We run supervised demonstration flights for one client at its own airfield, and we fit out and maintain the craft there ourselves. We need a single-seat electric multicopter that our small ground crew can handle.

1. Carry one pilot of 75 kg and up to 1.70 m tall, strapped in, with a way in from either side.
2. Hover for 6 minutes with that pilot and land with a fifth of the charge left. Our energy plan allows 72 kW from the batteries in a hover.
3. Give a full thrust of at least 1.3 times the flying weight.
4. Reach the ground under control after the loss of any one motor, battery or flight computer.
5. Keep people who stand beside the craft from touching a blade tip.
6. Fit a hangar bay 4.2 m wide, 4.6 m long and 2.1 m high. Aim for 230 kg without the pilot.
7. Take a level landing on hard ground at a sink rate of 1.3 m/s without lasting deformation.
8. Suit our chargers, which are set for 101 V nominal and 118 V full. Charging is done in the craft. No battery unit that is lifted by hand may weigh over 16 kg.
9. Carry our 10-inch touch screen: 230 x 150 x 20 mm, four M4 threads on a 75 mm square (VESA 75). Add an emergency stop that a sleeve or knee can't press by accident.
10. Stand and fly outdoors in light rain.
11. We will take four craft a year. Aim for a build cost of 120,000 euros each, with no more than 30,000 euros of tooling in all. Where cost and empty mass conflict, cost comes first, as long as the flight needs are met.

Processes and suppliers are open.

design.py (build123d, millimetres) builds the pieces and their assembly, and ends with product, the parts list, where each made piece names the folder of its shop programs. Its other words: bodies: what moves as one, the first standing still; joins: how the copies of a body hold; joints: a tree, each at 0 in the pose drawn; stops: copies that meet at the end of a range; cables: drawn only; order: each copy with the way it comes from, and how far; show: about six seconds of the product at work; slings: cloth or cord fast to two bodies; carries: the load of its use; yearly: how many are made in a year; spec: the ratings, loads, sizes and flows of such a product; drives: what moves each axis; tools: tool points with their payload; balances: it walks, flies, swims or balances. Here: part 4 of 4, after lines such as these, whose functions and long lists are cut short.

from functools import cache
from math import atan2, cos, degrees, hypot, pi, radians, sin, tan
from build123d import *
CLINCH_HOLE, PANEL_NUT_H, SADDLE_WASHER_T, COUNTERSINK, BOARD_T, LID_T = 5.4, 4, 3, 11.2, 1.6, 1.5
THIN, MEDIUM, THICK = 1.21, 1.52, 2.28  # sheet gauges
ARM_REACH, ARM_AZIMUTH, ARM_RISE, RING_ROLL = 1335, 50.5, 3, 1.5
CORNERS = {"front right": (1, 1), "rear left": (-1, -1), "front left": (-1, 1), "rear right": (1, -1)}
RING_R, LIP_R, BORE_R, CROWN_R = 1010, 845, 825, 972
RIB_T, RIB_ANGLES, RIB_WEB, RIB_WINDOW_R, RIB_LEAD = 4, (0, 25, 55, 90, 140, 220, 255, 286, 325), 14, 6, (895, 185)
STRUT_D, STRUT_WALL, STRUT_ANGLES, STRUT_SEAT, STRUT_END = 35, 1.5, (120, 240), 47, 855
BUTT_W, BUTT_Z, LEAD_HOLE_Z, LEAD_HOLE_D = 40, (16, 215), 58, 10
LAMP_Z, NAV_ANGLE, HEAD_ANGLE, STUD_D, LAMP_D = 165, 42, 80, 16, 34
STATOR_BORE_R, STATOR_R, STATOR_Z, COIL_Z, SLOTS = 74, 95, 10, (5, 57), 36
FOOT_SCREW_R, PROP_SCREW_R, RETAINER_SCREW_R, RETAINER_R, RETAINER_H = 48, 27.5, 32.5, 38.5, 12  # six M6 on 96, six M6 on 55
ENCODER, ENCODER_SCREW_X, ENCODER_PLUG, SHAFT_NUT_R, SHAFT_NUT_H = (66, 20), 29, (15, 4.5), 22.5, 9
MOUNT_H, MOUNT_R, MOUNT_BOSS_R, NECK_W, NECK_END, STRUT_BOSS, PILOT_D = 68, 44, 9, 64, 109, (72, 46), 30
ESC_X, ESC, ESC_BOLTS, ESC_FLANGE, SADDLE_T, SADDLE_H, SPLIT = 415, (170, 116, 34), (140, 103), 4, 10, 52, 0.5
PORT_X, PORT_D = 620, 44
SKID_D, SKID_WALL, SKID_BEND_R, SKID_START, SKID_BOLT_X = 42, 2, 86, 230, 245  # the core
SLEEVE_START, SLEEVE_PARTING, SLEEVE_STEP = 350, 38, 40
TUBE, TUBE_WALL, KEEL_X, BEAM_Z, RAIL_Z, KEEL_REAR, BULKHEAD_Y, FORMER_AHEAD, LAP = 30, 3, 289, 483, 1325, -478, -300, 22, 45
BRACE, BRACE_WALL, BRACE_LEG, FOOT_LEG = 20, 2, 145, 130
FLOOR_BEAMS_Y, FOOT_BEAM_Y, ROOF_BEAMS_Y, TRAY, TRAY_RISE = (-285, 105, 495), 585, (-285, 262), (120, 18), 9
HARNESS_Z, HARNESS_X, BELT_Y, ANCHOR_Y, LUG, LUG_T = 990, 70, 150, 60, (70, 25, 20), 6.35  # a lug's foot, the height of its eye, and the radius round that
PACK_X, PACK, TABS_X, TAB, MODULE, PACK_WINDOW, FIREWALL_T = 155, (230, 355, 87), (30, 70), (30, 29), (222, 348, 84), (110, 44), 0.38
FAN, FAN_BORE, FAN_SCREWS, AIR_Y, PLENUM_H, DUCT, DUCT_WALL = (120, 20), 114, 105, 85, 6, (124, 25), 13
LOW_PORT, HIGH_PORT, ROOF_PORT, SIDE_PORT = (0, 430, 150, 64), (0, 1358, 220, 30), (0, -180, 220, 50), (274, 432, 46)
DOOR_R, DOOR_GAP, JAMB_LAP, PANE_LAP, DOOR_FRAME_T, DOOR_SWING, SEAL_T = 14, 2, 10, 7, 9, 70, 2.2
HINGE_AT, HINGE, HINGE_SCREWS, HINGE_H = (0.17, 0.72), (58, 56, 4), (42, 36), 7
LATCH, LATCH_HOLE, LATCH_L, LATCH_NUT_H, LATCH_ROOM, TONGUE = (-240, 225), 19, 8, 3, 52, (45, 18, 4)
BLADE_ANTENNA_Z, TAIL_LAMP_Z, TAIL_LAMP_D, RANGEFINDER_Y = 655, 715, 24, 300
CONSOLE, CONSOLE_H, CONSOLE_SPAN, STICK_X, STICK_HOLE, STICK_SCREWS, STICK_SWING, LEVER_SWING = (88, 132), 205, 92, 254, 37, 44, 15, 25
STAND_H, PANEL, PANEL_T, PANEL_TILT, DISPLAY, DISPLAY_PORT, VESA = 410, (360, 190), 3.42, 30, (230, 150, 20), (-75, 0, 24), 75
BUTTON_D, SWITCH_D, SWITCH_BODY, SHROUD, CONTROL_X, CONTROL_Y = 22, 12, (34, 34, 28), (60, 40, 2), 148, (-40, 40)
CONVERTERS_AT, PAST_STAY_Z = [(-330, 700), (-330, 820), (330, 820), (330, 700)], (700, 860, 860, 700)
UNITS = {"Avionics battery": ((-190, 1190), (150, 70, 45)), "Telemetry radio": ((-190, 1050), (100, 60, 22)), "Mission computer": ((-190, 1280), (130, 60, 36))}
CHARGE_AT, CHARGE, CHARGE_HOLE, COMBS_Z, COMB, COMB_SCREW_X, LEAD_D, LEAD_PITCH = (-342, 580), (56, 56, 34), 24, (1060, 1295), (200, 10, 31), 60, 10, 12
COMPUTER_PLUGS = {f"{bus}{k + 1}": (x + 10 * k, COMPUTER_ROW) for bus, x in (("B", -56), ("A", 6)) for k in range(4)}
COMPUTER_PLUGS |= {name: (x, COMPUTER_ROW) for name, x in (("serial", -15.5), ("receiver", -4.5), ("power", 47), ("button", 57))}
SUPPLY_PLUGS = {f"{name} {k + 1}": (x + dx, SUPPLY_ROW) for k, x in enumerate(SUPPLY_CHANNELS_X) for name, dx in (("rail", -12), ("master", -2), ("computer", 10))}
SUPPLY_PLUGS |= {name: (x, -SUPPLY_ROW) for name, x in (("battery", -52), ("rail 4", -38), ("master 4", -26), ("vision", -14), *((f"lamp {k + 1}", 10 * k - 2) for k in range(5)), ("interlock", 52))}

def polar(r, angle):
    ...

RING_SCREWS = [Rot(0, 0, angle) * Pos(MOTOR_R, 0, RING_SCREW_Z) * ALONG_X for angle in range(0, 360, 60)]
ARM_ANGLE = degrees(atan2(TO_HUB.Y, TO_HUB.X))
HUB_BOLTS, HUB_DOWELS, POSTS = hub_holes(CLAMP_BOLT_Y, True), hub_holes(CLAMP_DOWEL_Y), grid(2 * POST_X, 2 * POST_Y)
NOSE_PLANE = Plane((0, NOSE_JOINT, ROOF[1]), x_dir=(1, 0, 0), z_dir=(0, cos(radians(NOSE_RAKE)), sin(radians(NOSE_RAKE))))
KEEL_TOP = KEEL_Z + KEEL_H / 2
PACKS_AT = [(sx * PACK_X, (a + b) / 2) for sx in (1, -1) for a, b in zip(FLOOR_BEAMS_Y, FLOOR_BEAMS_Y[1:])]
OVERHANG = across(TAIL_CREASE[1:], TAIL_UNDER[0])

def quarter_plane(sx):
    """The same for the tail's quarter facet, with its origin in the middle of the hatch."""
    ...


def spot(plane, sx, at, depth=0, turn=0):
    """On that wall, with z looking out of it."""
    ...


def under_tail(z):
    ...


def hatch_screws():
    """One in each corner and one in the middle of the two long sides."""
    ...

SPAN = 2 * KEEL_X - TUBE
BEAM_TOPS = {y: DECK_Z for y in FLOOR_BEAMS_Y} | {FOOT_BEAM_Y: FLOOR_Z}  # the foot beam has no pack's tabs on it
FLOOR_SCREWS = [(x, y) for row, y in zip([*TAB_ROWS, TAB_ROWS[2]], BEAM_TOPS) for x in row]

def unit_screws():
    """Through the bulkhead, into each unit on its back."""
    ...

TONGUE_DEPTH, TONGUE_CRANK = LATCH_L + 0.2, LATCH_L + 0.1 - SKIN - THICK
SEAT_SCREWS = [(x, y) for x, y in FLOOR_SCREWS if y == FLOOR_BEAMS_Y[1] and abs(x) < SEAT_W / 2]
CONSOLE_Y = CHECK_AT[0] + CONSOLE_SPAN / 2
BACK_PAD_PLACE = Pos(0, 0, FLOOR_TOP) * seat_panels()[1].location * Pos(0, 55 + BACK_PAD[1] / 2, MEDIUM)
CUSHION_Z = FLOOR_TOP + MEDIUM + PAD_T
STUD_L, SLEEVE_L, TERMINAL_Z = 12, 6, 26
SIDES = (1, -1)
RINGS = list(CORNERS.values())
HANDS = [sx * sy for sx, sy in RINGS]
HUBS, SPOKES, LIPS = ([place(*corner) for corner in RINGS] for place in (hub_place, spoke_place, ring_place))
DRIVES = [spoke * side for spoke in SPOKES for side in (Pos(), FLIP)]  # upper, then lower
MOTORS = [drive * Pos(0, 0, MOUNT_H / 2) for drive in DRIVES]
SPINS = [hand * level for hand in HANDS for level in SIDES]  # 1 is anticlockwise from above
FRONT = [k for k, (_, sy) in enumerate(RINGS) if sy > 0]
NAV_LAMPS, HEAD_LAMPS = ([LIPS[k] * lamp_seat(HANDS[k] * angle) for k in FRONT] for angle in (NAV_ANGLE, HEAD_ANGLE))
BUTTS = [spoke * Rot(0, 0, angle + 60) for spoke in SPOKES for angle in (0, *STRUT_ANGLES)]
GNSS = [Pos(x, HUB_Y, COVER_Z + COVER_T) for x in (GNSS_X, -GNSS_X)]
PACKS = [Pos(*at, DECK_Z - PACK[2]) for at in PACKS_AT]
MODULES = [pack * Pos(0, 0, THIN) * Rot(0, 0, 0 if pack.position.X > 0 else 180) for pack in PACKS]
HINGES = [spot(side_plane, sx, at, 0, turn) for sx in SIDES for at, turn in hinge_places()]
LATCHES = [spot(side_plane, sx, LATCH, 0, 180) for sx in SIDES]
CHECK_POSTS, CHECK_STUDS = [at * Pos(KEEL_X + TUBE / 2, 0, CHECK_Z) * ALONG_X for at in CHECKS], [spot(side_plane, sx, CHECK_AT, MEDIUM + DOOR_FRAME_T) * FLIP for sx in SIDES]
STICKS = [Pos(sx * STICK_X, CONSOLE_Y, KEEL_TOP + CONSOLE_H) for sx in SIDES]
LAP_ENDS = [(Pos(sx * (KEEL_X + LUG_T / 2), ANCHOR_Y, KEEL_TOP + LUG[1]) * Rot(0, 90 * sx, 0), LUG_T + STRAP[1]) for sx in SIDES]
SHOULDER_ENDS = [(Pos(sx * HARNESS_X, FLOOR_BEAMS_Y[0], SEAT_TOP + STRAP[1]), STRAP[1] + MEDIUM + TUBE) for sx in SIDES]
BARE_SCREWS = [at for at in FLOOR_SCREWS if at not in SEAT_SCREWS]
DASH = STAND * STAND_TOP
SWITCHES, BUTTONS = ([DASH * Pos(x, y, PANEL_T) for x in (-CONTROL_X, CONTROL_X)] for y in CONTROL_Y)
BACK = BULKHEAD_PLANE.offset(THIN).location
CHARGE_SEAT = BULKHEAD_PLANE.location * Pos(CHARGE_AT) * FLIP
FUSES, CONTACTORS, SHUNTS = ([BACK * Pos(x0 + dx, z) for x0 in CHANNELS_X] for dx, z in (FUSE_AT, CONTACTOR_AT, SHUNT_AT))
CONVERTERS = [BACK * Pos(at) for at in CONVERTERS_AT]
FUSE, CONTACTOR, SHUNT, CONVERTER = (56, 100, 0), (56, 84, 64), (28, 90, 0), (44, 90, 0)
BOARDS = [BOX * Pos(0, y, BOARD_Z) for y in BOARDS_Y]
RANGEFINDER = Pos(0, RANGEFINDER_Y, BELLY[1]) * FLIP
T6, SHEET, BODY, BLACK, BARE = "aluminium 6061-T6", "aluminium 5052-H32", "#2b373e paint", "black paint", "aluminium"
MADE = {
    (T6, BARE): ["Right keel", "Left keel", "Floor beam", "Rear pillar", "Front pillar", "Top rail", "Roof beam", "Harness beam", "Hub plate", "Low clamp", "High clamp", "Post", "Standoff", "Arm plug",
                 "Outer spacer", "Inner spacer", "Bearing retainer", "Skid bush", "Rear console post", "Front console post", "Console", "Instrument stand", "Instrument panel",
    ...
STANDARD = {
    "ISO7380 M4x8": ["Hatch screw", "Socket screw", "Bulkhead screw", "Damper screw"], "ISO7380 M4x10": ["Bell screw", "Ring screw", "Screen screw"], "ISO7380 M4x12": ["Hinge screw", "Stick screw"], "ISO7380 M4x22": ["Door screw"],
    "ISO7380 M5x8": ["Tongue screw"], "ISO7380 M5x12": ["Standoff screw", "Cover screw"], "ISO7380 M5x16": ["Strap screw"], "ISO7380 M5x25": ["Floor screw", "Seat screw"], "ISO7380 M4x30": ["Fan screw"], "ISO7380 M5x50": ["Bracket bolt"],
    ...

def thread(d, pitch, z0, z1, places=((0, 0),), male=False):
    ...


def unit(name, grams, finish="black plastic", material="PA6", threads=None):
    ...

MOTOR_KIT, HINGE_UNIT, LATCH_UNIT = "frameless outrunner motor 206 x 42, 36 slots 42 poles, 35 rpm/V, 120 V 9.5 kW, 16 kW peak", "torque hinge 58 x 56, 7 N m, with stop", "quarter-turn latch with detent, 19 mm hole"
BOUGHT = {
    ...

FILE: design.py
    "Latch knob": unit(LATCH_UNIT, 30, BLACK, "zinc", thread(5, 0.8, -TONGUE_DEPTH - TONGUE[2], 10 - TONGUE_DEPTH - TONGUE[2])),
    "Latch nut": unit("panel nut M19 x 1", 5, "nickel", "brass C360", thread(LATCH_HOLE, 1, 0, LATCH_NUT_H)),
}
PIECES = {name: {"folder": name.lower().replace(" ", "_"), "material": material, "finish": finish} for (material, finish), names in MADE.items() for name in names}
PIECES |= {name: {"bought": size} for size, names in STANDARD.items() for name in names} | BOUGHT


def one(name, k=0):
    return f"{name}-{k + 1}"


def some(name, count, k=0):
    """The k-th run of so many copies."""
    return [one(name, k * count + j) for j in range(count)]


def handed(name, k):
    return one(f"{name} {'AB'[k // 2]}", k % 2)


def point(place, x=0, y=0, z=0):
    return list((place * Pos(x, y, z)).position)


def way(place, x=0, y=0, z=1):
    return list((Vector(point(place, x, y, z)) - place.position).normalized())


def put(copies, toward=None, travel=0):
    return {"put": [copies] if isinstance(copies, str) else copies, **({"from": list(Vector(toward).normalized()), "travel": travel} if toward else {})}


def lead(copies, *moves):
    """In along several straight moves, given from its place outward."""
    return {"put": [copies] if isinstance(copies, str) else copies, "path": [list(move) for move in moves]}


def group(name, *steps):
    return {"group": name, "steps": list(steps)}


ROTORS = [f"{corner} {level}" for corner in CORNERS for level in ("upper", "lower")]
PROPELLERS = [one("Anticlockwise propeller" if spin > 0 else "Clockwise propeller", SPINS[:m].count(spin)) for m, spin in enumerate(SPINS)]
OUTER_SKIRTS = [one(f"{corner.capitalize()} skirt") for corner in CORNERS]
SIDE_NAMES = ("right", "left")
KEELS, SIDE_PANELS, DOOR_FRAMES = ([one(f"{side.capitalize()} {name}") for side in SIDE_NAMES] for name in ("keel", "side panel", "door frame"))
ABOVE, BELOW, AHEAD, ASTERN = (0, 0, 1), (0, 0, -1), (0, 1, 0), (0, -1, 0)
bodies, joins, joints, stops, slings, order = {"frame": []}, [], [], [], [], []

# Frame: TIG-welded, the sheets with stitches. A clinch nut is pressed in until the sheet flows into its groove
order += [put(KEELS[0]), put(some("Floor beam", 4), (-1, 0, 0), 40), put(KEELS[1], (-1, 0, 0), 40), put(some("Rear pillar", 2) + some("Front pillar", 2), ABOVE, 40), put("Harness beam-1", ASTERN, 60),
          put(some("Top rail", 2), ABOVE, 40), put(some("Head brace", 2), (0, -1, -1), 100), put(some("Foot brace", 2), (0, -1, 1), 100), put(some("Roof beam", 2), ABOVE, 60), put(some("Post beam", 2), ABOVE, 60), put("Loom tray-1", ABOVE, 80), put("Bulkhead-1", ASTERN, 240),
          put(some("Rear stay", 2), (0, -1, 1), 150), put("Chin former-1", BELOW, 130), put("Front former-1", NOSE_PLANE.z_dir, 120),
          put("Instrument stand-1", AHEAD, 200), lead("Instrument panel-1", Vector(way(DASH)) * 20, (0, -300, 0), (700, 0, 0)), lead(some("Rivet nut", len(FLOOR_SCREWS)), (0, 0, 30), (0, 1100, 0))]
for s in range(2):
    joins += [[KEELS[s], other, "weld"] for other in [*some("Floor beam", 4), one("Rear pillar", s), one("Front pillar", s)]]
    joins += [[one("Top rail", s), other, "weld"] for other in [*some("Roof beam", 2), one("Rear pillar", s), one("Front pillar", s)]]
    joins += [[one("Rear pillar", s), other, "weld"] for other in ("Harness beam-1", "Bulkhead-1")] + [[one("Front pillar", s), "Front former-1", "weld"]]
    joins += [[one(post, s), other, "weld"] for post in ("Rear console post", "Front console post") for other in (KEELS[s], one("Console", s))]
    strap_nut = one("Rivet nut", len(FLOOR_SCREWS) + s)
    rear, front, rail = (one(name, s) for name in ("Rear pillar", "Front pillar", "Top rail"))
    stays = {one("Knee brace", s): (rail, rear), one("Rear stay", s): (KEELS[s], rear),
             one("Foot brace", s): (KEELS[s], front), one("Head brace", s): (rail, front), one("Belt lug", s): (KEELS[s],)}
    joins += [[stay, other, "weld"] for stay, others in stays.items() for other in others] + [[one("Post beam", s), other, "weld"] for other in [*some("Roof beam", 2), "Loom tray-1"]]
    joins += [[strap_nut, one("Rear console post", s), "crimp"]]
    joins += [[nut, "Front former-1", "press"] for nut in some("Clinch nut", 4, s)]
    out = way(CHECK_POSTS[s])
    order += [*(put(names, out, 200) for names in ([one("Knee brace", s), one("Belt lug", s)], [one("Rear console post", s), one("Front console post", s)], one("Console", s), strap_nut)), put(some("Clinch nut", 4, s), way(HINGES[2 * s], z=-1), 8)]
joins += [["Floor beam-3", "Chin former-1", "weld"], ["Floor beam-1", "Bulkhead-1", "weld"], ["Floor beam-4", "Instrument stand-1", "weld"], ["Instrument stand-1", "Instrument panel-1", "weld"]]
joins += [[one("Rivet nut", k), one("Floor beam", list(BEAM_TOPS).index(y)), "crimp"] for k, (_, y) in enumerate(FLOOR_SCREWS)]
for s, sx in enumerate(SIDES):
    corners = [k for k in range(4) if RINGS[k][0] == sx]
    order += [put([handed("Skid bracket", k) for k in corners], BELOW, 200), put(some("Keel screw", 4, s), (-sx, 0, 0), 60),
              *(put([one(name, k) for k in corners], (side * sx, 0, 0), 60) for name, side in (("Bracket cover", -1), ("Bracket bolt", -1), ("Bracket nut", 1)))]

# Electrics on the bulkhead
GUARDS = ["Low port guard-1", "High port guard-1", *some("Side port guard", 2)]
joins += [[guard, "Bulkhead-1", "glue"] for guard in GUARDS] + [["Side port guard-3", "Chin former-1", "glue"]]
order += [put(GUARDS, ASTERN, 200), put("Side port guard-3", AHEAD, 200), put("Charge socket-1", AHEAD, 40), put(some("Socket screw", 2), ASTERN, 200),
          group("avionics", put("Avionics case-1"), put(some("Damper", 4), AHEAD, 20), put(some("Damper screw", 4), ASTERN, 50), put(["Supply board-1", *some("Flight computer", 3)], ASTERN, 40),
                put(some("Board screw", 16), ASTERN, 40), put("Avionics lid-1", ASTERN, 20), put(some("Lid screw", 4), ASTERN, 20)),
          put("@avionics", ASTERN, 200), put([*some("Fuse", 4), *some("Contactor", 4), *some("Shunt", 4), *some("Converter", 4), *some("Cable comb", 2), *map(one, UNITS)], ASTERN, 200), put(some("Bulkhead screw", len(unit_screws())) + some("Comb screw", 4), AHEAD, 50)]

# Skins, bonded to the flanges of bulkhead and formers with a toughened acrylic
order += [group("belly", put("Belly-1"), put("Rangefinder-1", BELOW, 30), put("Panel nut-9", ABOVE, 30)), put("@belly", BELOW, 220)]
joins += [["Belly-1", former, "glue"] for former in ("Bulkhead-1", "Chin former-1")]
for s, (sx, side) in enumerate(zip(SIDES, SIDE_NAMES)):
    out, into = way(HINGES[2 * s]), way(HINGES[2 * s], z=-1)
    order += [group(f"{side} side", put(SIDE_PANELS[s]), put(one("Jamb", s), into, 10), put(one("Door seal", s), out, 20)), put(f"@{side} side", (sx, 0, 0), 450)]
    joins += [[SIDE_PANELS[s], other, "glue"] for other in ("Bulkhead-1", "Front former-1", "Chin former-1", one("Jamb", s))] + [[one("Door seal", s), one("Jamb", s), "glue"]]

# Battery packs, seat and sticks go in through the doorways, as they do when they are changed
for k, (x, y) in enumerate(PACKS_AT):
    joins += [[one("Cell module", k), one(name, k), "glue"] for name in ("Pack case", "Pack lid")]
    joins += [[one("Pack duct", k), one("Pack case", k), "glue"]]
    joins += [[one("Cell module", k), one(name, k), "press"] for name in ("Pack plug", "Service plug")]  # pushed home and held by its own latch
    out = Vector(way(MODULES[k], 1, 0, 0))
    order += [group(f"pack {k + 1}", put(one("Pack case", k)), put(one("Cell module", k), ABOVE, 100), put(one("Pack lid", k), ABOVE, 20), put(one("Pack plug", k), -out, 30),
                    put(one("Pack fan", k), BELOW, 20), put(some("Fan screw", 4, k), BELOW, 40), put(one("Pack duct", k), BELOW, 40)),
              lead(f"@pack {k + 1}", (0, 0, 192), (0, 50 - y, 0), (4 * x, 0, 0))]
order += [lead(one("Service plug", k), out * 20, (0, 0, 5), out * 33, (0, 0, 120), out * 200) for k, out in enumerate(Vector(way(at, 1, 0, 0)) for at in MODULES)]
order += [lead(one("Floor", s), (0, 0, 12), (18 * sx, 0, 0), (0, 1150, 0)) for s, sx in enumerate(SIDES)]
order += [put(some("Floor washer", len(BARE_SCREWS)), ABOVE, 30), put(some("Floor screw", len(BARE_SCREWS)), ABOVE, 40), lead("Seat-1", (0, 31, 70), (700, 0, 0)), put(some("Seat screw", len(SEAT_SCREWS)), ABOVE, 40),
          lead("Seat pad-1", (0, 0, 20), (0, 30, 420), (0, -170, 0), (700, 0, 0)), put("Back pad-1", way(BACK_PAD_PLACE), 100), put("Harness-1", (0, 1, 1), 120)]
for k, (bolt, (seat, _)) in enumerate(zip(some("Harness screw", 2) + some("Shoulder bolt", 2), LAP_ENDS + SHOULDER_ENDS)):
    behind_seat = [(0, 45, -60), (700 * SIDES[k % 2], 0, 0)] if k > 1 else []
    order += [put(name, way(seat), 70) for name in (one("Harness washer", k), bolt)] + [lead(name, Vector(way(seat)) * -70, *behind_seat) for name in (one("Harness washer", 4 + k), one("Harness nut", k))]
order += [lead("Tray pad-1", (0, 0, -120), (0, 1000, 0)), *(put(name, AHEAD, 1000) for name in some("Head pad", 2))]
joins += [["Seat pad-1", "Seat-1", "glue"], ["Back pad-1", "Seat-1", "glue"], ["Head pad-1", "Bulkhead-1", "glue"]]  # hook-and-loop tape, so that they lift off
joins += [["Head pad-1", "Head pad-2", "glue"], ["Tray pad-1", "Loom tray-1", "glue"], *([one("Roof pad", s), one("Post beam", s), "glue"] for s in range(2))]
for s, parts in enumerate((["Joystick body-1", "Joystick-1"], ["Lever body-1", "Altitude lever-1"])):
    order += [lead(parts, (0, 0, -146), (250 * SIDES[s], 0, 0)), put(some("Stick screw", 4, s), ABOVE, 20)]
order += [put(["Touch screen-1", "Stop shroud-1"], way(DASH), 40), put(["Landing button-1", "Stop button-1"], way(DASH), 60),
          put([*some("Screen screw", 4), *some("Button nut", 2), *some("Master switch", 2)], way(DASH, z=-1), 40), put(some("Switch nut", 2), way(DASH), 40)]
bodies |= {"joystick": ["Joystick-1"], "lever": ["Altitude lever-1"]}
joints += [{"name": "joystick", "type": "ball", "on": "frame", "moves": "joystick", "at": point(STICKS[0]), "axis": [0, 0, 1], "range": [-STICK_SWING, STICK_SWING], "holds_by": "hand"},
           {"name": "altitude", "type": "hinge", "on": "frame", "moves": "lever", "at": point(STICKS[1]), "axis": [1, 0, 0], "range": [-LEVER_SWING, LEVER_SWING], "holds_by": ["Lever body-1", "Altitude lever-1"]}]

# Doors
for s, side in enumerate(SIDE_NAMES):
    out, into, door, latch = way(HINGES[2 * s]), way(HINGES[2 * s], z=-1), f"{side} door", f"{side} latch"
    bodies[door] = [*(one(name, s) for name in ("Door skin", "Door pane", "Latch plate", "Latch body", "Latch nut", "Strap stud", "Strap nut")), DOOR_FRAMES[s], one("Strap washer", 2 + s),
                    *some("Hinge door leaf", 2, s), *some("Door screw", 4, s), *some("Door washer", 4, s), *some("Door nut", 4, s)]
    slings += [[one("Check strap", s), "frame", door]]
    bodies[latch] = [one(name, s) for name in ("Latch knob", "Latch tongue", "Tongue screw")]
    hinge_pair, latch_pair = [one("Hinge cabin leaf", 2 * s), one("Hinge door leaf", 2 * s)], [one("Latch body", s), one("Latch knob", s)]
    joints += [{"name": door, "type": "hinge", "on": "frame", "moves": door, "at": point(HINGES[2 * s], z=HINGE_H), "axis": way(HINGES[2 * s], 0, 1, 0), "range": [0, DOOR_SWING], "after": {latch: 90}, "holds_by": hinge_pair},
               {"name": latch, "type": "hinge", "on": door, "moves": latch, "at": point(LATCHES[s]), "axis": out, "range": [0, 90], "holds_by": latch_pair}]
    stops += [{"joint": door, "at": DOOR_SWING, "between": [SIDE_PANELS[s], hinge_pair[1]]}, {"joint": latch, "at": 90, "between": latch_pair}]
    linings = [one("Door pane", s), one("Latch plate", s), DOOR_FRAMES[s]]
    joins += [[name, one("Door skin", s), "glue"] for name in linings]
    order += [put(names, way(CHECK_POSTS[s]), 200) for names in (one("Check strap", s), one("Strap washer", s), one("Strap screw", s))]
    order += [group(door, put(linings), put(one("Strap stud", s), out, 40), put(one("Door skin", s), out, 20), put(latch_pair, out, 20), put(one("Latch nut", s), into, 20),
                    *(put([one("Hinge cabin leaf", h), one("Hinge door leaf", h)], out, 20) for h in (2 * s, 2 * s + 1)), put(some("Door screw", 4, s), out, 40), put(some("Door washer", 4, s), into, 20), put(some("Door nut", 4, s), into, 20)),
              put(f"@{door}", out, 60), put(some("Hinge screw", 4, s), out, 40), *(lead(one(name, s), Vector(into) * 30, (0, 150, 0), (-40 * SIDES[s], 0, 380), (-130 * SIDES[s], 120, 0), (0, 800, 0)) for name in ("Latch tongue", "Tongue screw")),
              *(lead(name, Vector(into) * 20, (0, -60, 0), (-200 * SIDES[s], 0, 420), (0, 700, 0)) for name in (one("Strap washer", 2 + s), one("Strap nut", s)))]

# Tail, nose and neck
BEHIND_HATCH = [way(spot(quarter_plane, sx, (0, 0)), z=-1) for sx in SIDES]
for s, side in enumerate(SIDE_NAMES):
    nuts = some("Hatch nut", len(hatch_screws()), s)
    joins += [[one("Hatch frame", s), "Tail-1", "glue"], *([nut, one("Hatch frame", s), "press"] for nut in nuts)]
    order += [group(f"{side} hatch frame", put(one("Hatch frame", s)), put(nuts, BEHIND_HATCH[s], 10))]
order += [group("tail", put("Tail-1"), *(lead(f"@{side} hatch frame", Vector(into) * 20, (0, 400, 0)) for side, into in zip(SIDE_NAMES, BEHIND_HATCH)),
                put(["Blade antenna-1", "Tail lamp-1"], OVERHANG.z_dir, 30), put(["Panel nut-7", "Panel nut-8"], -OVERHANG.z_dir, 30)), put("@tail", ASTERN, 250),
          put("Nose-1", NOSE_PLANE.z_dir, 400), put("Neck-1", ABOVE, 40), put("Loom collar-1", ABOVE, 200)]
joins += [["Tail-1", "Bulkhead-1", "glue"], ["Nose-1", "Front former-1", "glue"], ["Windscreen-1", "Nose-1", "glue"], *(["Neck-1", other, "glue"] for other in [*SIDE_PANELS, "Nose-1", "Loom collar-1"])]
for s, sx in enumerate(SIDES):
    out = way(spot(quarter_plane, sx, (0, 0)))
    order += [put(one("Hatch", s), out, 60), put(some("Hatch screw", len(hatch_screws()), s), out, 60)]

# Skids
SPIGOT_TRAVEL = SLEEVE_START - SKID_START + 25
for s, (sx, side) in enumerate(zip(SIDES, SIDE_NAMES)):
    tube, sleeve = (one(f"{side.capitalize()} skid {name}") for name in ("tube", "sleeve"))
    joins += [[sleeve, tube, "overmould"], [one("Skid shoe", s), sleeve, "glue"]]
    order += [group(f"{side} skid", put(tube), {"put": [sleeve], "in_place": "poured"}, put(one("Skid shoe", s), BELOW, 20), put([one("Skid bush", k) for k in range(4) if RINGS[k][0] == sx], (-sx, 0, 0), SPIGOT_TRAVEL))]
order += [group("gear", put("@right skid"), put(some("Cross tube", 2), (-1, 0, 0), SPIGOT_TRAVEL), put("@left skid", (-1, 0, 0), SPIGOT_TRAVEL),
                *(put([one(name, first + k) for k in range(4) if RINGS[k][1] == sy], (0, sy * side, 0), 110) for name, first, side in (("Saddle washer", 0, 1), ("Saddle washer", 4, -1), ("Skid bolt", 0, 1), ("Skid nut", 0, -1)) for sy in SIDES)),
          put("@gear", BELOW, 100), put(some("Bracket cap", 4), BELOW, 60), put(some("Cap screw", 8), BELOW, 120)]

# Motors
for m, motor in enumerate(MOTORS):
    up, down, name = way(motor), way(motor, z=-1), ROTORS[m]
    bearings = list(zip(some("Bearing outer ring", 2, m), some("Bearing inner ring", 2, m)))
    bodies[f"{name} rotor"] = [*(one(part, m) for part in ("Motor shaft", "Encoder magnet", "Shaft nut", "Inner spacer", "Motor bell", "Magnet ring", "Propeller plate")), PROPELLERS[m],
                               *some("Bearing inner ring", 2, m), *some("Bell screw", 3, m), *some("Ring screw", 6, m), *some("Propeller screw", 6, m)]
    joints += [{"name": name, "type": "hinge", "on": "frame", "moves": f"{name} rotor", "at": point(motor), "axis": way(SPOKES[m // 2])}]
    joins += [[one(a, m), one(b, m), "glue"] for a, b in (("Stator", "Motor base"), ("Magnet ring", "Motor bell"), ("Encoder magnet", "Motor shaft"))]
    joins += [join for outer, inner in bearings for join in ([outer, one("Motor base", m), "press"], [inner, one("Motor shaft", m), "press"])]
    order += [group(f"{name} bell", put(one("Motor shaft", m)), put(one("Encoder magnet", m), down, 10), put(one("Motor bell", m), up, 30), put(some("Bell screw", 3, m), up, 20), put(one("Magnet ring", m), down, 80),
                    *(put(screw, way(motor * seat), 20) for screw, seat in zip(some("Ring screw", 6, m), RING_SCREWS))),
              group(f"{name} motor", put(one("Motor base", m)), put(one("Stator", m), up, 60), put(list(bearings[1]), down, 60), put([one("Outer spacer", m), one("Inner spacer", m)], down, 50), put(list(bearings[0]), down, 20),
                    put(f"@{name} bell", up, 80), put(one("Shaft nut", m), down, 20), put(one("Bearing retainer", m), down, 20), put(some("Retainer screw", 3, m), down, 30),
                    put(one("Encoder board", m), down, 20), put(some("Encoder screw", 2, m), down, 20))]

# Arms with their rings
for k, (corner, spoke, lip, hand) in enumerate(zip(CORNERS, SPOKES, LIPS, HANDS)):
    up, down, inward, arm_name, inner = way(spoke), way(spoke, z=-1), way(spoke, 1, 0, 0), handed("Arm", k), handed("Inner skirt", k)
    liners, sockets = [one("Arm liner", k), *some("Strut liner", 2, k)], [one("Arm socket", k), *some("Strut socket", 2, k)]
    outward, ribs = [way(spoke, *polar(1, angle), 0) for angle in (0, *STRUT_ANGLES)], some("Rib", len(RIB_ANGLES), k)
    lamps = [(one(("Green lamp", "Red lamp")[j]), one("Panel nut", j), NAV_LAMPS[j]) for j in range(2) if FRONT[j] == k] + [(one("Head lamp", j), one("Panel nut", 2 + j), HEAD_LAMPS[j]) for j in range(2) if FRONT[j] == k]
    butts = list(zip(some("Butt strap", 3, k), BUTTS[3 * k :]))
    if lamps:
        # Their nuts are bonded behind the skirt, so a lamp unscrews from outside; the leads are laid in before the ring is closed
        joins += [[nut, OUTER_SKIRTS[k], "glue"] for _, nut, _ in lamps]
        order += [group(f"{corner} skirt", put(OUTER_SKIRTS[k]), *(put(nut, way(seat, z=-1), 30) for _, nut, seat in lamps))]
    order += [group(f"{corner} arm", put(one("Motor mount", k)), put(one("Arm plug", k), inward, 20), put(some("Plug screw", 4, k), inward, 110),
                    *(put(name, to, 50) for name, to in zip(some("Strut", 2, k), outward[1:])), *(put(name, to, 60) for name, to in zip(liners + sockets, 2 * outward)),
                    *(put(name, way(at, 1, 0, 0), 20) for name, at in butts), put(one("Ring lip", k), down, 40), put(one("Ring link", k), way(lip, -1, 0, 0), 40), *(put(name, way(lip, *polar(1, hand * angle), 0), 60) for name, angle in zip(ribs, RIB_ANGLES)),
                    put(one("Crown", k), up, 100), put(inner, down, 260), put(f"@{corner} skirt" if lamps else OUTER_SKIRTS[k], down, 260), *(put(name, way(seat), 30) for name, _, seat in lamps),
                    put(arm_name, inward, 920), put(one("Dowel", k), up, 110),
                    *(put(names, way(DRIVES[m], 0, 1, 0), 80) for m in (2 * k, 2 * k + 1) for names in ([one("Grommet", m), *some("Saddle", 2, m)], one("Motor controller", m))),
                    put(some("Saddle bolt", 4, k), way(spoke, 0, 1, 0), 200), put(some("Saddle nut", 4, k), way(spoke, 0, -1, 0), 60),
                    *(put(names, way(MOTORS[m]), 80) for m in (2 * k, 2 * k + 1) for names in (f"@{ROTORS[m]} motor", some("Foot screw", 6, m))))]
    joins += [[a, b, "glue"] for a, b in zip(liners, sockets)] + [[a, b, "glue"] for a, b in zip([arm_name, *some("Strut", 2, k)], sockets)]
    joins += [[name, one("Motor mount", k), "glue"] for name in some("Strut", 2, k)] + [[name, arm_name, "glue"] for name in [one("Arm plug", k), *some("Grommet", 2, k)]]
    joins += [[one("Dowel", k), arm_name, "press"], [one("Ring link", k), liners[0], "glue"]] + [[name, liners[(j + side) % 3], "glue"] for j, (name, _) in enumerate(butts) for side in (0, 1)]
    clamps = [one("Low clamp", k), one("High clamp", k), one("High clamp", 4 + k), one("Low clamp", 4 + k)]  # inner and outer, below and above
    dowels = some("Hub dowel", 4, k) + some("Hub dowel", 4, 4 + k)
    joins += [[clamp, arm_name, "glue"] for clamp in clamps] + [[pin, clamps[j // 2], "press"] for j, pin in enumerate(dowels)]
    joins += [[name, one(other, k), "glue"] for name in liners for other in ("Ring lip", "Crown")] + [[name, one("Ring lip", k), "glue"] for name in (inner, OUTER_SKIRTS[k])]
    for name, angle in zip(ribs, RIB_ANGLES):
        joins += [[name, other, "glue"] for other in (liners[round(hand * (angle - ARM_ANGLE) / 120) % 3], one("Crown", k), inner if angle > 180 else OUTER_SKIRTS[k])]
PAIRS = [[k for k in range(4) if RINGS[k][1] == sy] for sy in SIDES]
# Left and right ring merge: they are bonded to each other on the fixture
joins += [[*(one("Ring link", k) for k in pair), "glue"] for pair in PAIRS] + [[one("Ring joiner", j), OUTER_SKIRTS[k], "glue"] for j, pair in enumerate(PAIRS) for k in pair]

# The rotor head is built on a level fixture, and lowered on to the post beams
order += [group("top plate", put("Hub plate-2"), put(some("Standoff", 4), ABOVE, 20), put(some("Standoff screw", 4), BELOW, 30)),
          group("cover", put("Hub cover-1"), put(some("Satellite receiver", 2), ABOVE, 30), put(["Panel nut-5", "Panel nut-6"], BELOW, 30)),
          group("head", put("Hub plate-1"), put(some("Post", 4), BELOW, 20), put(some("Post screw", 4), ABOVE, 40), put(some("Low clamp", 4) + some("High clamp", 4), ABOVE, 30), put(some("Hub dowel", len(HUB_DOWELS)), BELOW, 30),
                *(put(f"@{corner} arm", ABOVE, 400) for corner in CORNERS), put(some("Low clamp", 4, 1) + some("High clamp", 4, 1), ABOVE, 250), put("@top plate", ABOVE, 250),
                put(some("Hub dowel", len(HUB_DOWELS), 1), ABOVE, 250), put(some("Hub bolt", len(HUB_BOLTS)), ABOVE, 350), put(some("Hub nut", len(HUB_BOLTS)), BELOW, 40), put("@cover", ABOVE, 200), put(some("Cover screw", 4), ABOVE, 200),
                put("Ring joiner-1", AHEAD, 500), put("Ring joiner-2", ASTERN, 500)),
          put("@head", ABOVE, 280), lead(some("Roof screw", 4), (0, 0, -110), (0, 950, 0)), lead(some("Roof pad", 2), (0, 0, -80), (0, 1150, 0)), put("Windscreen-1", NOSE_PLANE.z_dir, 120)]

# The propellers go on last
for m, motor in enumerate(MOTORS):
    order += [put(names, way(motor), 120) for names in (PROPELLERS[m], one("Propeller plate", m), some("Propeller screw", 6, m))]


def cable(d, colour, *corners):
    """Straight between the corners, and round each at a little over three diameters."""
    points = [Vector(c) for c in corners]
    through = [(points[0], points[1] - points[0])]
    for before, corner, after in zip(points, points[1:], points[2:]):
        into, out = (corner - before).normalized(), (after - corner).normalized()
        reach = max(3.3 * d * tan(radians(into.get_angle(out) / 2)), 2)
        through += [(corner - into * reach, into), (corner + out * reach, out)]
    through += [(points[-1], points[-1] - points[-2])]
    return {"d": d, "finish": f"{colour} rubber", "through": [["frame", [round(v, 1) for v in at], [round(v, 3) for v in on.normalized()]] for at, on in through]}


def level(at, z):
    return [at[0], at[1], z]


LOOM_Y, POWER_Y = BULKHEAD_Y - 85, BULKHEAD_Y - THIN - TERMINAL_Z


def astern(at):
    return [at[0], LOOM_Y, at[2]]


def tap(board, plug):
    """From a socket on a board out through the lid; board 0 is the supply board."""
    at = point(BOARDS[board], *(COMPUTER_PLUGS if board else SUPPLY_PLUGS)[plug], BOARD_T)
    return [at, astern(at)]


def bus_tap(bus, k):
    """The k-th of the eight sockets that the links between the computers leave free on a bus; the two buses count from opposite ends."""
    free = [(board, n) for board, first in ((1, 2), (2, 3), (3, 2)) for n in range(first, 5)]
    board, n = free[k if bus == "A" else -1 - k]
    return tap(board, f"{bus}{n}")


def face(place, height=38, x=0, y=0):
    at = point(place, x, y, height)
    return [astern(at), at]


def unit_face(name, x=0):
    return face(BACK * Pos(UNITS[name][0]), UNITS[name][1][2], x)


def to_converter(c, x, y):
    """Outboard past the rear stay: under it to a lower converter, and over it to an upper one."""
    sx = 1 if CONVERTERS_AT[c][0] > 0 else -1
    return [*((sx * (KEEL_X + side * BRACE), LOOM_Y, PAST_STAY_Z[c] + y / 3) for side in (-1, 1)), *face(CONVERTERS[c], 38, x, y)]


def stud_end(seat, lead=33, at=(0, 0), depth=STUD_L):
    return [point(seat, *at, -depth - lead), point(seat, *at, -depth)]


def switch_end(s, pole, y=0):
    return stud_end(SWITCHES[s], 20, (8 * pole - 12, y), PANEL_T + SWITCH_BODY[2])


def stop_end(pole, turn=0):
    return stud_end(BUTTONS[1], 40, polar(8, 90 * pole + turn), STUD_L - SHROUD[2])


def to_neck(lane):
    """The signal loom's way over the bulkhead and through the roof."""
    return [(lane, LOOM_Y, 1310), (lane, LOOM_Y + 20, HIGH_PORT[1] + 3), (lane, ROOF_PORT[1] - 15, HIGH_PORT[1] + 18), (lane, ROOF_PORT[1] - 15, 1470)]


def into_arm(place, r, y, z):
    """Up through the hub plate, and round into the arm's root."""
    corner = point(place, ARM_REACH - r, y, z)
    return [level(corner, 1490), corner]


def to_console(s, aside):
    """Under the keel, up its outer side, and in between the console's posts."""
    sx, y, z = SIDES[s], CONSOLE_Y + aside, SIDE_PORT[1] - 12
    lane, outside = sx * (PACK_X + PACK[0] / 2 + 11 + aside), sx * (KEEL_X + TUBE / 2 + 8)
    return [(sx * (SPAN / 2 - 25), LOOM_Y, z), (lane, BULKHEAD_Y - 25, z), (lane, y, z), (outside, y, z + 30), (outside, y, KEEL_TOP + 50), (sx * STICK_X, y, KEEL_TOP + 100), point(STICKS[s], 0, aside, -48)]


def between_packs(n):
    """The n-th lane of the bundle that lies between the pack plugs, as x, z and the way to it from the tail."""
    x, z = 3.6 * (n % 4 - 1.5), 421 + 3.6 * (n // 4)
    return x, z, [(x, LOOM_Y - 25, 600), (x, LOOM_Y - 25, z)]


def to_instruments(n, side):
    """Between the packs, and up the back of the instrument stand."""
    (x, z, down), y = between_packs(n), FOOT_BEAM_Y - TUBE / 2 - 4 - 3.6 * (n // 4)
    return [*down, (x, y, z), (x, y, 700), (x + 30 * side, y, 790)]


def charge_end(x=0, y=0):
    at = point(CHARGE_SEAT, x, y, -SLEEVE_L)
    return [at, astern(at)]


cables = []
CHANNEL_OF_PACK, CHANNEL_OF_MOTOR = (3, 2, 0, 1), (3, 2, 2, 3, 0, 1, 1, 0)  # a pack feeds two motors of opposite spin, on opposite arms
for k, pack in enumerate(PACKS):
    c, sx, y = CHANNEL_OF_PACK[k], 1 if pack.position.X > 0 else -1, pack.position.Y - 50
    start = sx * (PACK_X - MODULE[0] / 2 - 13)
    for colour, z, low_lane, end in (("red", 450, 12, point(CONTACTORS[c], 0, -CONTACTOR[1] / 2, TERMINAL_Z)), ("black", 434, 28, point(SHUNTS[c], 0, -SHUNT[1] / 2, TERMINAL_Z))):
        # A front pack's leads dive under the rear pack's plug, and leave it room to come out
        dive = [(start, y - 50, z), (sx * low_lane, y - 190, 408), (sx * low_lane, BULKHEAD_Y - 75, 408)] if y > 0 else [(start, BULKHEAD_Y - 75, z)]
        cables += [cable(14, colour, (start, y, z), *dive, level(end, 545), end)]
    x, z, down = between_packs(16 + (1, 2, 0, 3)[c])
    cables += [cable(14, "red", point(CONTACTORS[c], 0, CONTACTOR[1] / 2, TERMINAL_Z), point(FUSES[c], 0, -FUSE[1] / 2, TERMINAL_Z)),
               cable(5, "orange", *face(CONTACTORS[c], 38, 18, -36)[::-1], *face(FUSES[c], 38, 18, -36)),
               cable(3, "grey", (start, y, 425), (start, y - 25, 425), (x, y - 90, z), *down[::-1], *face(SHUNTS[c], 38, 0, 12)),
               cable(3, "grey", *bus_tap("AB"[c % 2], 6 + c // 2), *face(SHUNTS[c], 38, 0, 22)),
               cable(3, "black", point(pack, 0, AIR_Y), point(pack, 0, AIR_Y, THIN + PLENUM_H)),
               cable(5, "orange", *charge_end(*polar(7.5, 90 * c)), *face(FUSES[c], 38, -10, 10 * c - 30)),
               cable(5, "black", *charge_end(*polar(7.5, 90 * c + 45)), *face(SHUNTS[c], 38, 0, 10 * c - 40)),
               cable(3, "orange", *face(FUSES[c], 38, 10, 30)[::-1], *to_converter(c, -10, -36)), cable(3, "black", *face(SHUNTS[c], 38, 0, 36)[::-1], *to_converter(c, 10, -36)),
               cable(4, "grey", *to_converter(c, 0, 36)[::-1], *tap(0, f"rail {c + 1}")[::-1]),
               cable(3, "grey", *tap(0, f"master {c + 1}"), *to_instruments(4 * c, -1), *switch_end(0, c)),
               cable(2, "red", *to_converter(c, -12, 26)[::-1], *to_instruments(4 * c + 2, 1), *switch_end(1, c, -10)),
               cable(2, "red", *switch_end(1, c, 10)[::-1], *stop_end(c, 45)),
               cable(2, "red", *face(CONTACTORS[c], CONTACTOR[2], -6)[::-1], *to_instruments(4 * c + 3, 1), *stop_end(c)),
               cable(2, "black", *face(CONTACTORS[c], CONTACTOR[2], 6)[::-1], *to_converter(c, 12, 26))]
for m, drive in enumerate(DRIVES):
    c, second = CHANNEL_OF_MOTOR[m], CHANNEL_OF_MOTOR[:m].count(CHANNEL_OF_MOTOR[m])
    esc_y, esc_in, esc_out = SADDLE_H + ESC[2] - 12, ESC_X + ESC[0] / 2 + 8, ESC_X - ESC[0] / 2 - 8
    for pole, (colour, start) in enumerate((("red", point(FUSES[c], 24 * second - 12, FUSE[1] / 2, TERMINAL_Z)), ("black", point(SHUNTS[c], 12 * second - 6, SHUNT[1] / 2, TERMINAL_Z)))):
        lane, z = LEAD_PITCH * (4 * c + 2 * pole + second - 7.5), 7 - 14 * pole
        cables += [cable(LEAD_D, colour, start, level(start, 870), (lane, POWER_Y, 1000), (lane, POWER_Y, HIGH_PORT[1] - 8), (lane, ROOF_PORT[1] + 4, HIGH_PORT[1] + 10), (lane, ROOF_PORT[1] + 4, 1450),
                         *into_arm(drive, 44 - z * (1 - 2 * (m % 2)), 20, z), *(point(drive, *at) for at in ((PORT_X + 26, 20, z), (PORT_X - 20, esc_y, z), (esc_in + 40, esc_y, 22 - 44 * pole), (esc_in, esc_y, 22 - 44 * pole))))]
    # Bus A comes to an arm's upper controller and bus B to its lower one; each goes on round the arm to the other
    cables += [cable(4, "grey", *bus_tap("AB"[m % 2], m // 2), *to_neck(12 * m - 42), *into_arm(drive, 24, 8, 20), *(point(drive, *at) for at in ((PORT_X + 150, 9, 20), (PORT_X + 60, 32, 0), (PORT_X + 4, 32, 0), (PORT_X - 30, esc_y, 0), (esc_in, esc_y, 0)))),
               cable(3, "grey", *(point(drive, x, side * y, z) for side in SIDES for x, y, z in ((esc_in, esc_y, 4), (esc_in + 20, esc_y, 4), (esc_in + 20, 40, 52))[::side])),
               cable(3, "grey", *(point(drive, *at) for at in ((*ENCODER_PLUG, MOUNT_H / 2 - RETAINER_H - BOARD_T), (*ENCODER_PLUG, 3), (NECK_END - 30, 7.5, 3), (PORT_X - 15, 7.5, 3), (PORT_X - 15, SADDLE_H + 8, 3), (esc_in - 8, SADDLE_H + 8, 3))))]
    for colour, z, angle in (("yellow", 22, 47), ("blue", 0, 60), ("green", -22, 73)):
        x, y = polar(STATOR_R - 7, angle)
        cables += [cable(8, colour, *(point(drive, *at) for at in ((esc_out, esc_y, z), (esc_out - 60, esc_y, z), (150, y, z / 2 - 6), (x, y, z / 2 - 6), (x, y, MOUNT_H / 2 + COIL_Z[0]))))]
for j, k in enumerate(FRONT):
    for n, (seat, angle) in enumerate(((NAV_LAMPS[j], NAV_ANGLE), (HEAD_LAMPS[j], HEAD_ANGLE))):
        y = 4.4 * n - 2.2
        arm_way = [(PORT_X + 90, 5 * y, 28), (PORT_X + 40, 8 + y, 15), (PORT_X + 4 - y, 8 + y, 15), (PORT_X + 4 - y, 60 + y, 15), (PORT_X + 70, 45 + y, 42), (PORT_X + 130, y, LEAD_HOLE_Z), (BORE_R + 55, y, LEAD_HOLE_Z)]
        ring = [point(LIPS[k], *polar(RIB_LEAD[0] + 4 * y, HANDS[k] * a), RIB_LEAD[1]) for a in range(round(ARM_ANGLE) + 12, angle - 7, 12)]
        cables += [cable(4, "grey", *tap(0, f"lamp {2 * n + j + 1}"), *to_neck(60 + 12 * j + 6 * n), *into_arm(SPOKES[k], 30, 5 * y, 28), *(point(SPOKES[k], *at) for at in arm_way), *ring, *stud_end(seat, 43))]
cables += [cable(4, "grey", *tap(1 + j, "receiver"), *to_neck(-60 - 6 * j), (-60 - 6 * j, 20, 1490), level(point(seat), 1490), point(seat, z=-STUD_L)) for j, seat in enumerate(GNSS)]
cables += [cable(4, "grey", *bus_tap(bus, 4 + s), *to_console(s, aside)) for s in range(2) for bus, aside in (("A", -2.5), ("B", 2.5))]
for board in (1, 2, 3):
    cables += [cable(4, "grey", *tap(0, f"computer {board}"), *tap(board, "power")[::-1]),
               cable(3, "grey", *tap(board, "button"), *to_instruments(4 * board - 3, -1), *stud_end(BUTTONS[0], 40, polar(6, 120 * board)))]
cables += [cable(3, "grey", *tap(board, f"{bus}{board}"), *tap(board + 1, f"{bus}1")[::-1]) for bus in "AB" for board in (1, 2)]
cables += [cable(4, "grey", *unit_face("Mission computer", -40)[::-1], *to_instruments(13, -1), point(DASH, *DISPLAY_PORT[:2], -50), point(DASH, *DISPLAY_PORT[:2], PANEL_T)),
           cable(6, "red", *tap(0, "battery"), *unit_face("Avionics battery")), cable(4, "grey", *tap(0, "vision"), *unit_face("Mission computer")), cable(4, "grey", *tap(3, "serial"), *unit_face("Mission computer", 40)),
           cable(4, "grey", *tap(2, "serial"), *unit_face("Telemetry radio", 25)), cable(4, "black", *unit_face("Telemetry radio", -25)[::-1], *stud_end(under_tail(BLADE_ANTENNA_Z))),
           cable(4, "grey", *tap(0, "lamp 5"), *stud_end(under_tail(TAIL_LAMP_Z))), cable(3, "grey", *tap(0, "interlock"), *charge_end()[::-1]),
           cable(4, "grey", *tap(1, "serial"), (0, LOOM_Y - 25, 600), (0, LOOM_Y - 25, 413), (0, RANGEFINDER_Y, 413), point(RANGEFINDER, z=-STUD_L))]

product = {
    "name": "Baykar multicopter",
    "yearly": 4,
    "pieces": PIECES,
    "bodies": bodies,
    "joins": joins,
    "joints": joints,
    "stops": stops,
    "slings": slings,
    # Direct drive: 35 rpm/V is 0.27 N m an ampere, so 220 A give the peak torque. At 2600 rpm and 56 N m the eight propellers lift 5050 N.
    "drives": [{"joint": name, "by": [one("Stator", m), one("Magnet ring", m)], "rated": 42, "peak": 60, "speed": 15600} for m, name in enumerate(ROTORS)],
    "tools": [{"on": "Seat-1", "at": [0, BELT_Y, CUSHION_Z], "payload_kg": 75}],
    "balances": True,
    # Propulsion: four rails of 101 V (118 V full), insulated from the frame: 190 A in a manned hover, 300 A on three packs, and 380 A at peak, when the 33 milliohms of a pack leave 88 V for a back EMF of 74 V. A nearly empty pack may have to give 440 A.
    #   Each runs from its pack and fused service plug in 50 mm2 through the contactor to two motor fuses, and back through the shunt; 25 mm2 pairs go on to two controllers of opposite spin on opposite arms.
    #   Each controller feeds its stator by three 16 mm2 phases, and its encoder board with 5 V by a six-core lead.
    # Cooling: a pack makes 1.2 kW in hover, and ends a flight 35 K warmer. Its monitor runs its fan on 12 V; in flight it warns, and cuts nothing.
    # Charging: a pair of 4 mm2 leads from the socket to each rail's charge fuse and shunt, 30 A; a tap from the pack's side of the contactor feeds charge and converter fuse. The socket's interlock keeps the computers from arming.
    # 24 V, 2.5 A: one converter on each rail. It holds its own rail's contactor (0.1 A) through its own pole of the right master switch and of the stop button, so a fault there costs one rail, and the button cuts all four.
    # Avionics: the supply board has four channels, each on one converter and one pole of the left master switch. Three make 5 V, 0.7 A for one flight computer each; the fourth feeds lamps, mission computer and touch screen, 2 A at most.
    #   The avionics battery, 14.4 V, backs each channel through a fuse and a diode. The fourth converter charges it, and all three computers read its voltage.
    #   The computers feed receivers, radio and rangefinder; the joystick is fed by one of them and the lever by the other two, and the landing button has a pole for each.
    # Two CAN buses of 500 kbit/s each join all three computers, all eight controllers, joystick and lever, on leads of their own; two packs with their shunts report on each.
    #   A controller follows the middle one of the three commands, from whichever bus is sound. The motors brake electrically.
    # The boards' JST GH sockets differ by their ways: 6 for a computer's supply, 5 serial, 4 CAN, 3 for 24 V from a converter, and 2 for lamps and contacts.
    # The leads are tied to frame and combs every 150, and end in keyed plugs or shrouded lugs; ties, lugs and signal plugs are left out
    "cables": cables,
    "order": order,
    "show": [{"move": {"right latch": 90}, "seconds": 0.3}, {"move": {"right door": DOOR_SWING}, "seconds": 0.8}, {"move": {"right door": 0}, "seconds": 0.8}, {"move": {"right latch": 0}, "seconds": 0.3},
             {"light": True, "seconds": 0.2}, {"move": {"altitude": -20, "joystick.tilt": 10, **{name: 360 * spin for name, spin in zip(ROTORS, SPINS)}}, "seconds": 1.2},
             {"move": {name: 2160 * spin for name, spin in zip(ROTORS, SPINS)}, "seconds": 2.6, "steady": True}],
    "carries": [{"on": ["Seat-1"], "newtons": 750}],
    "spec": {"size": [3730, 4070, 1870], "grams": 230000, "volts": 101, "watts": 72000, "loads": [{"on": "Motor mount-1", "newtons": 1260, "way": [0, 0, 1]}], "mates": [["Touch screen-1", "VESA 75"]]},
}
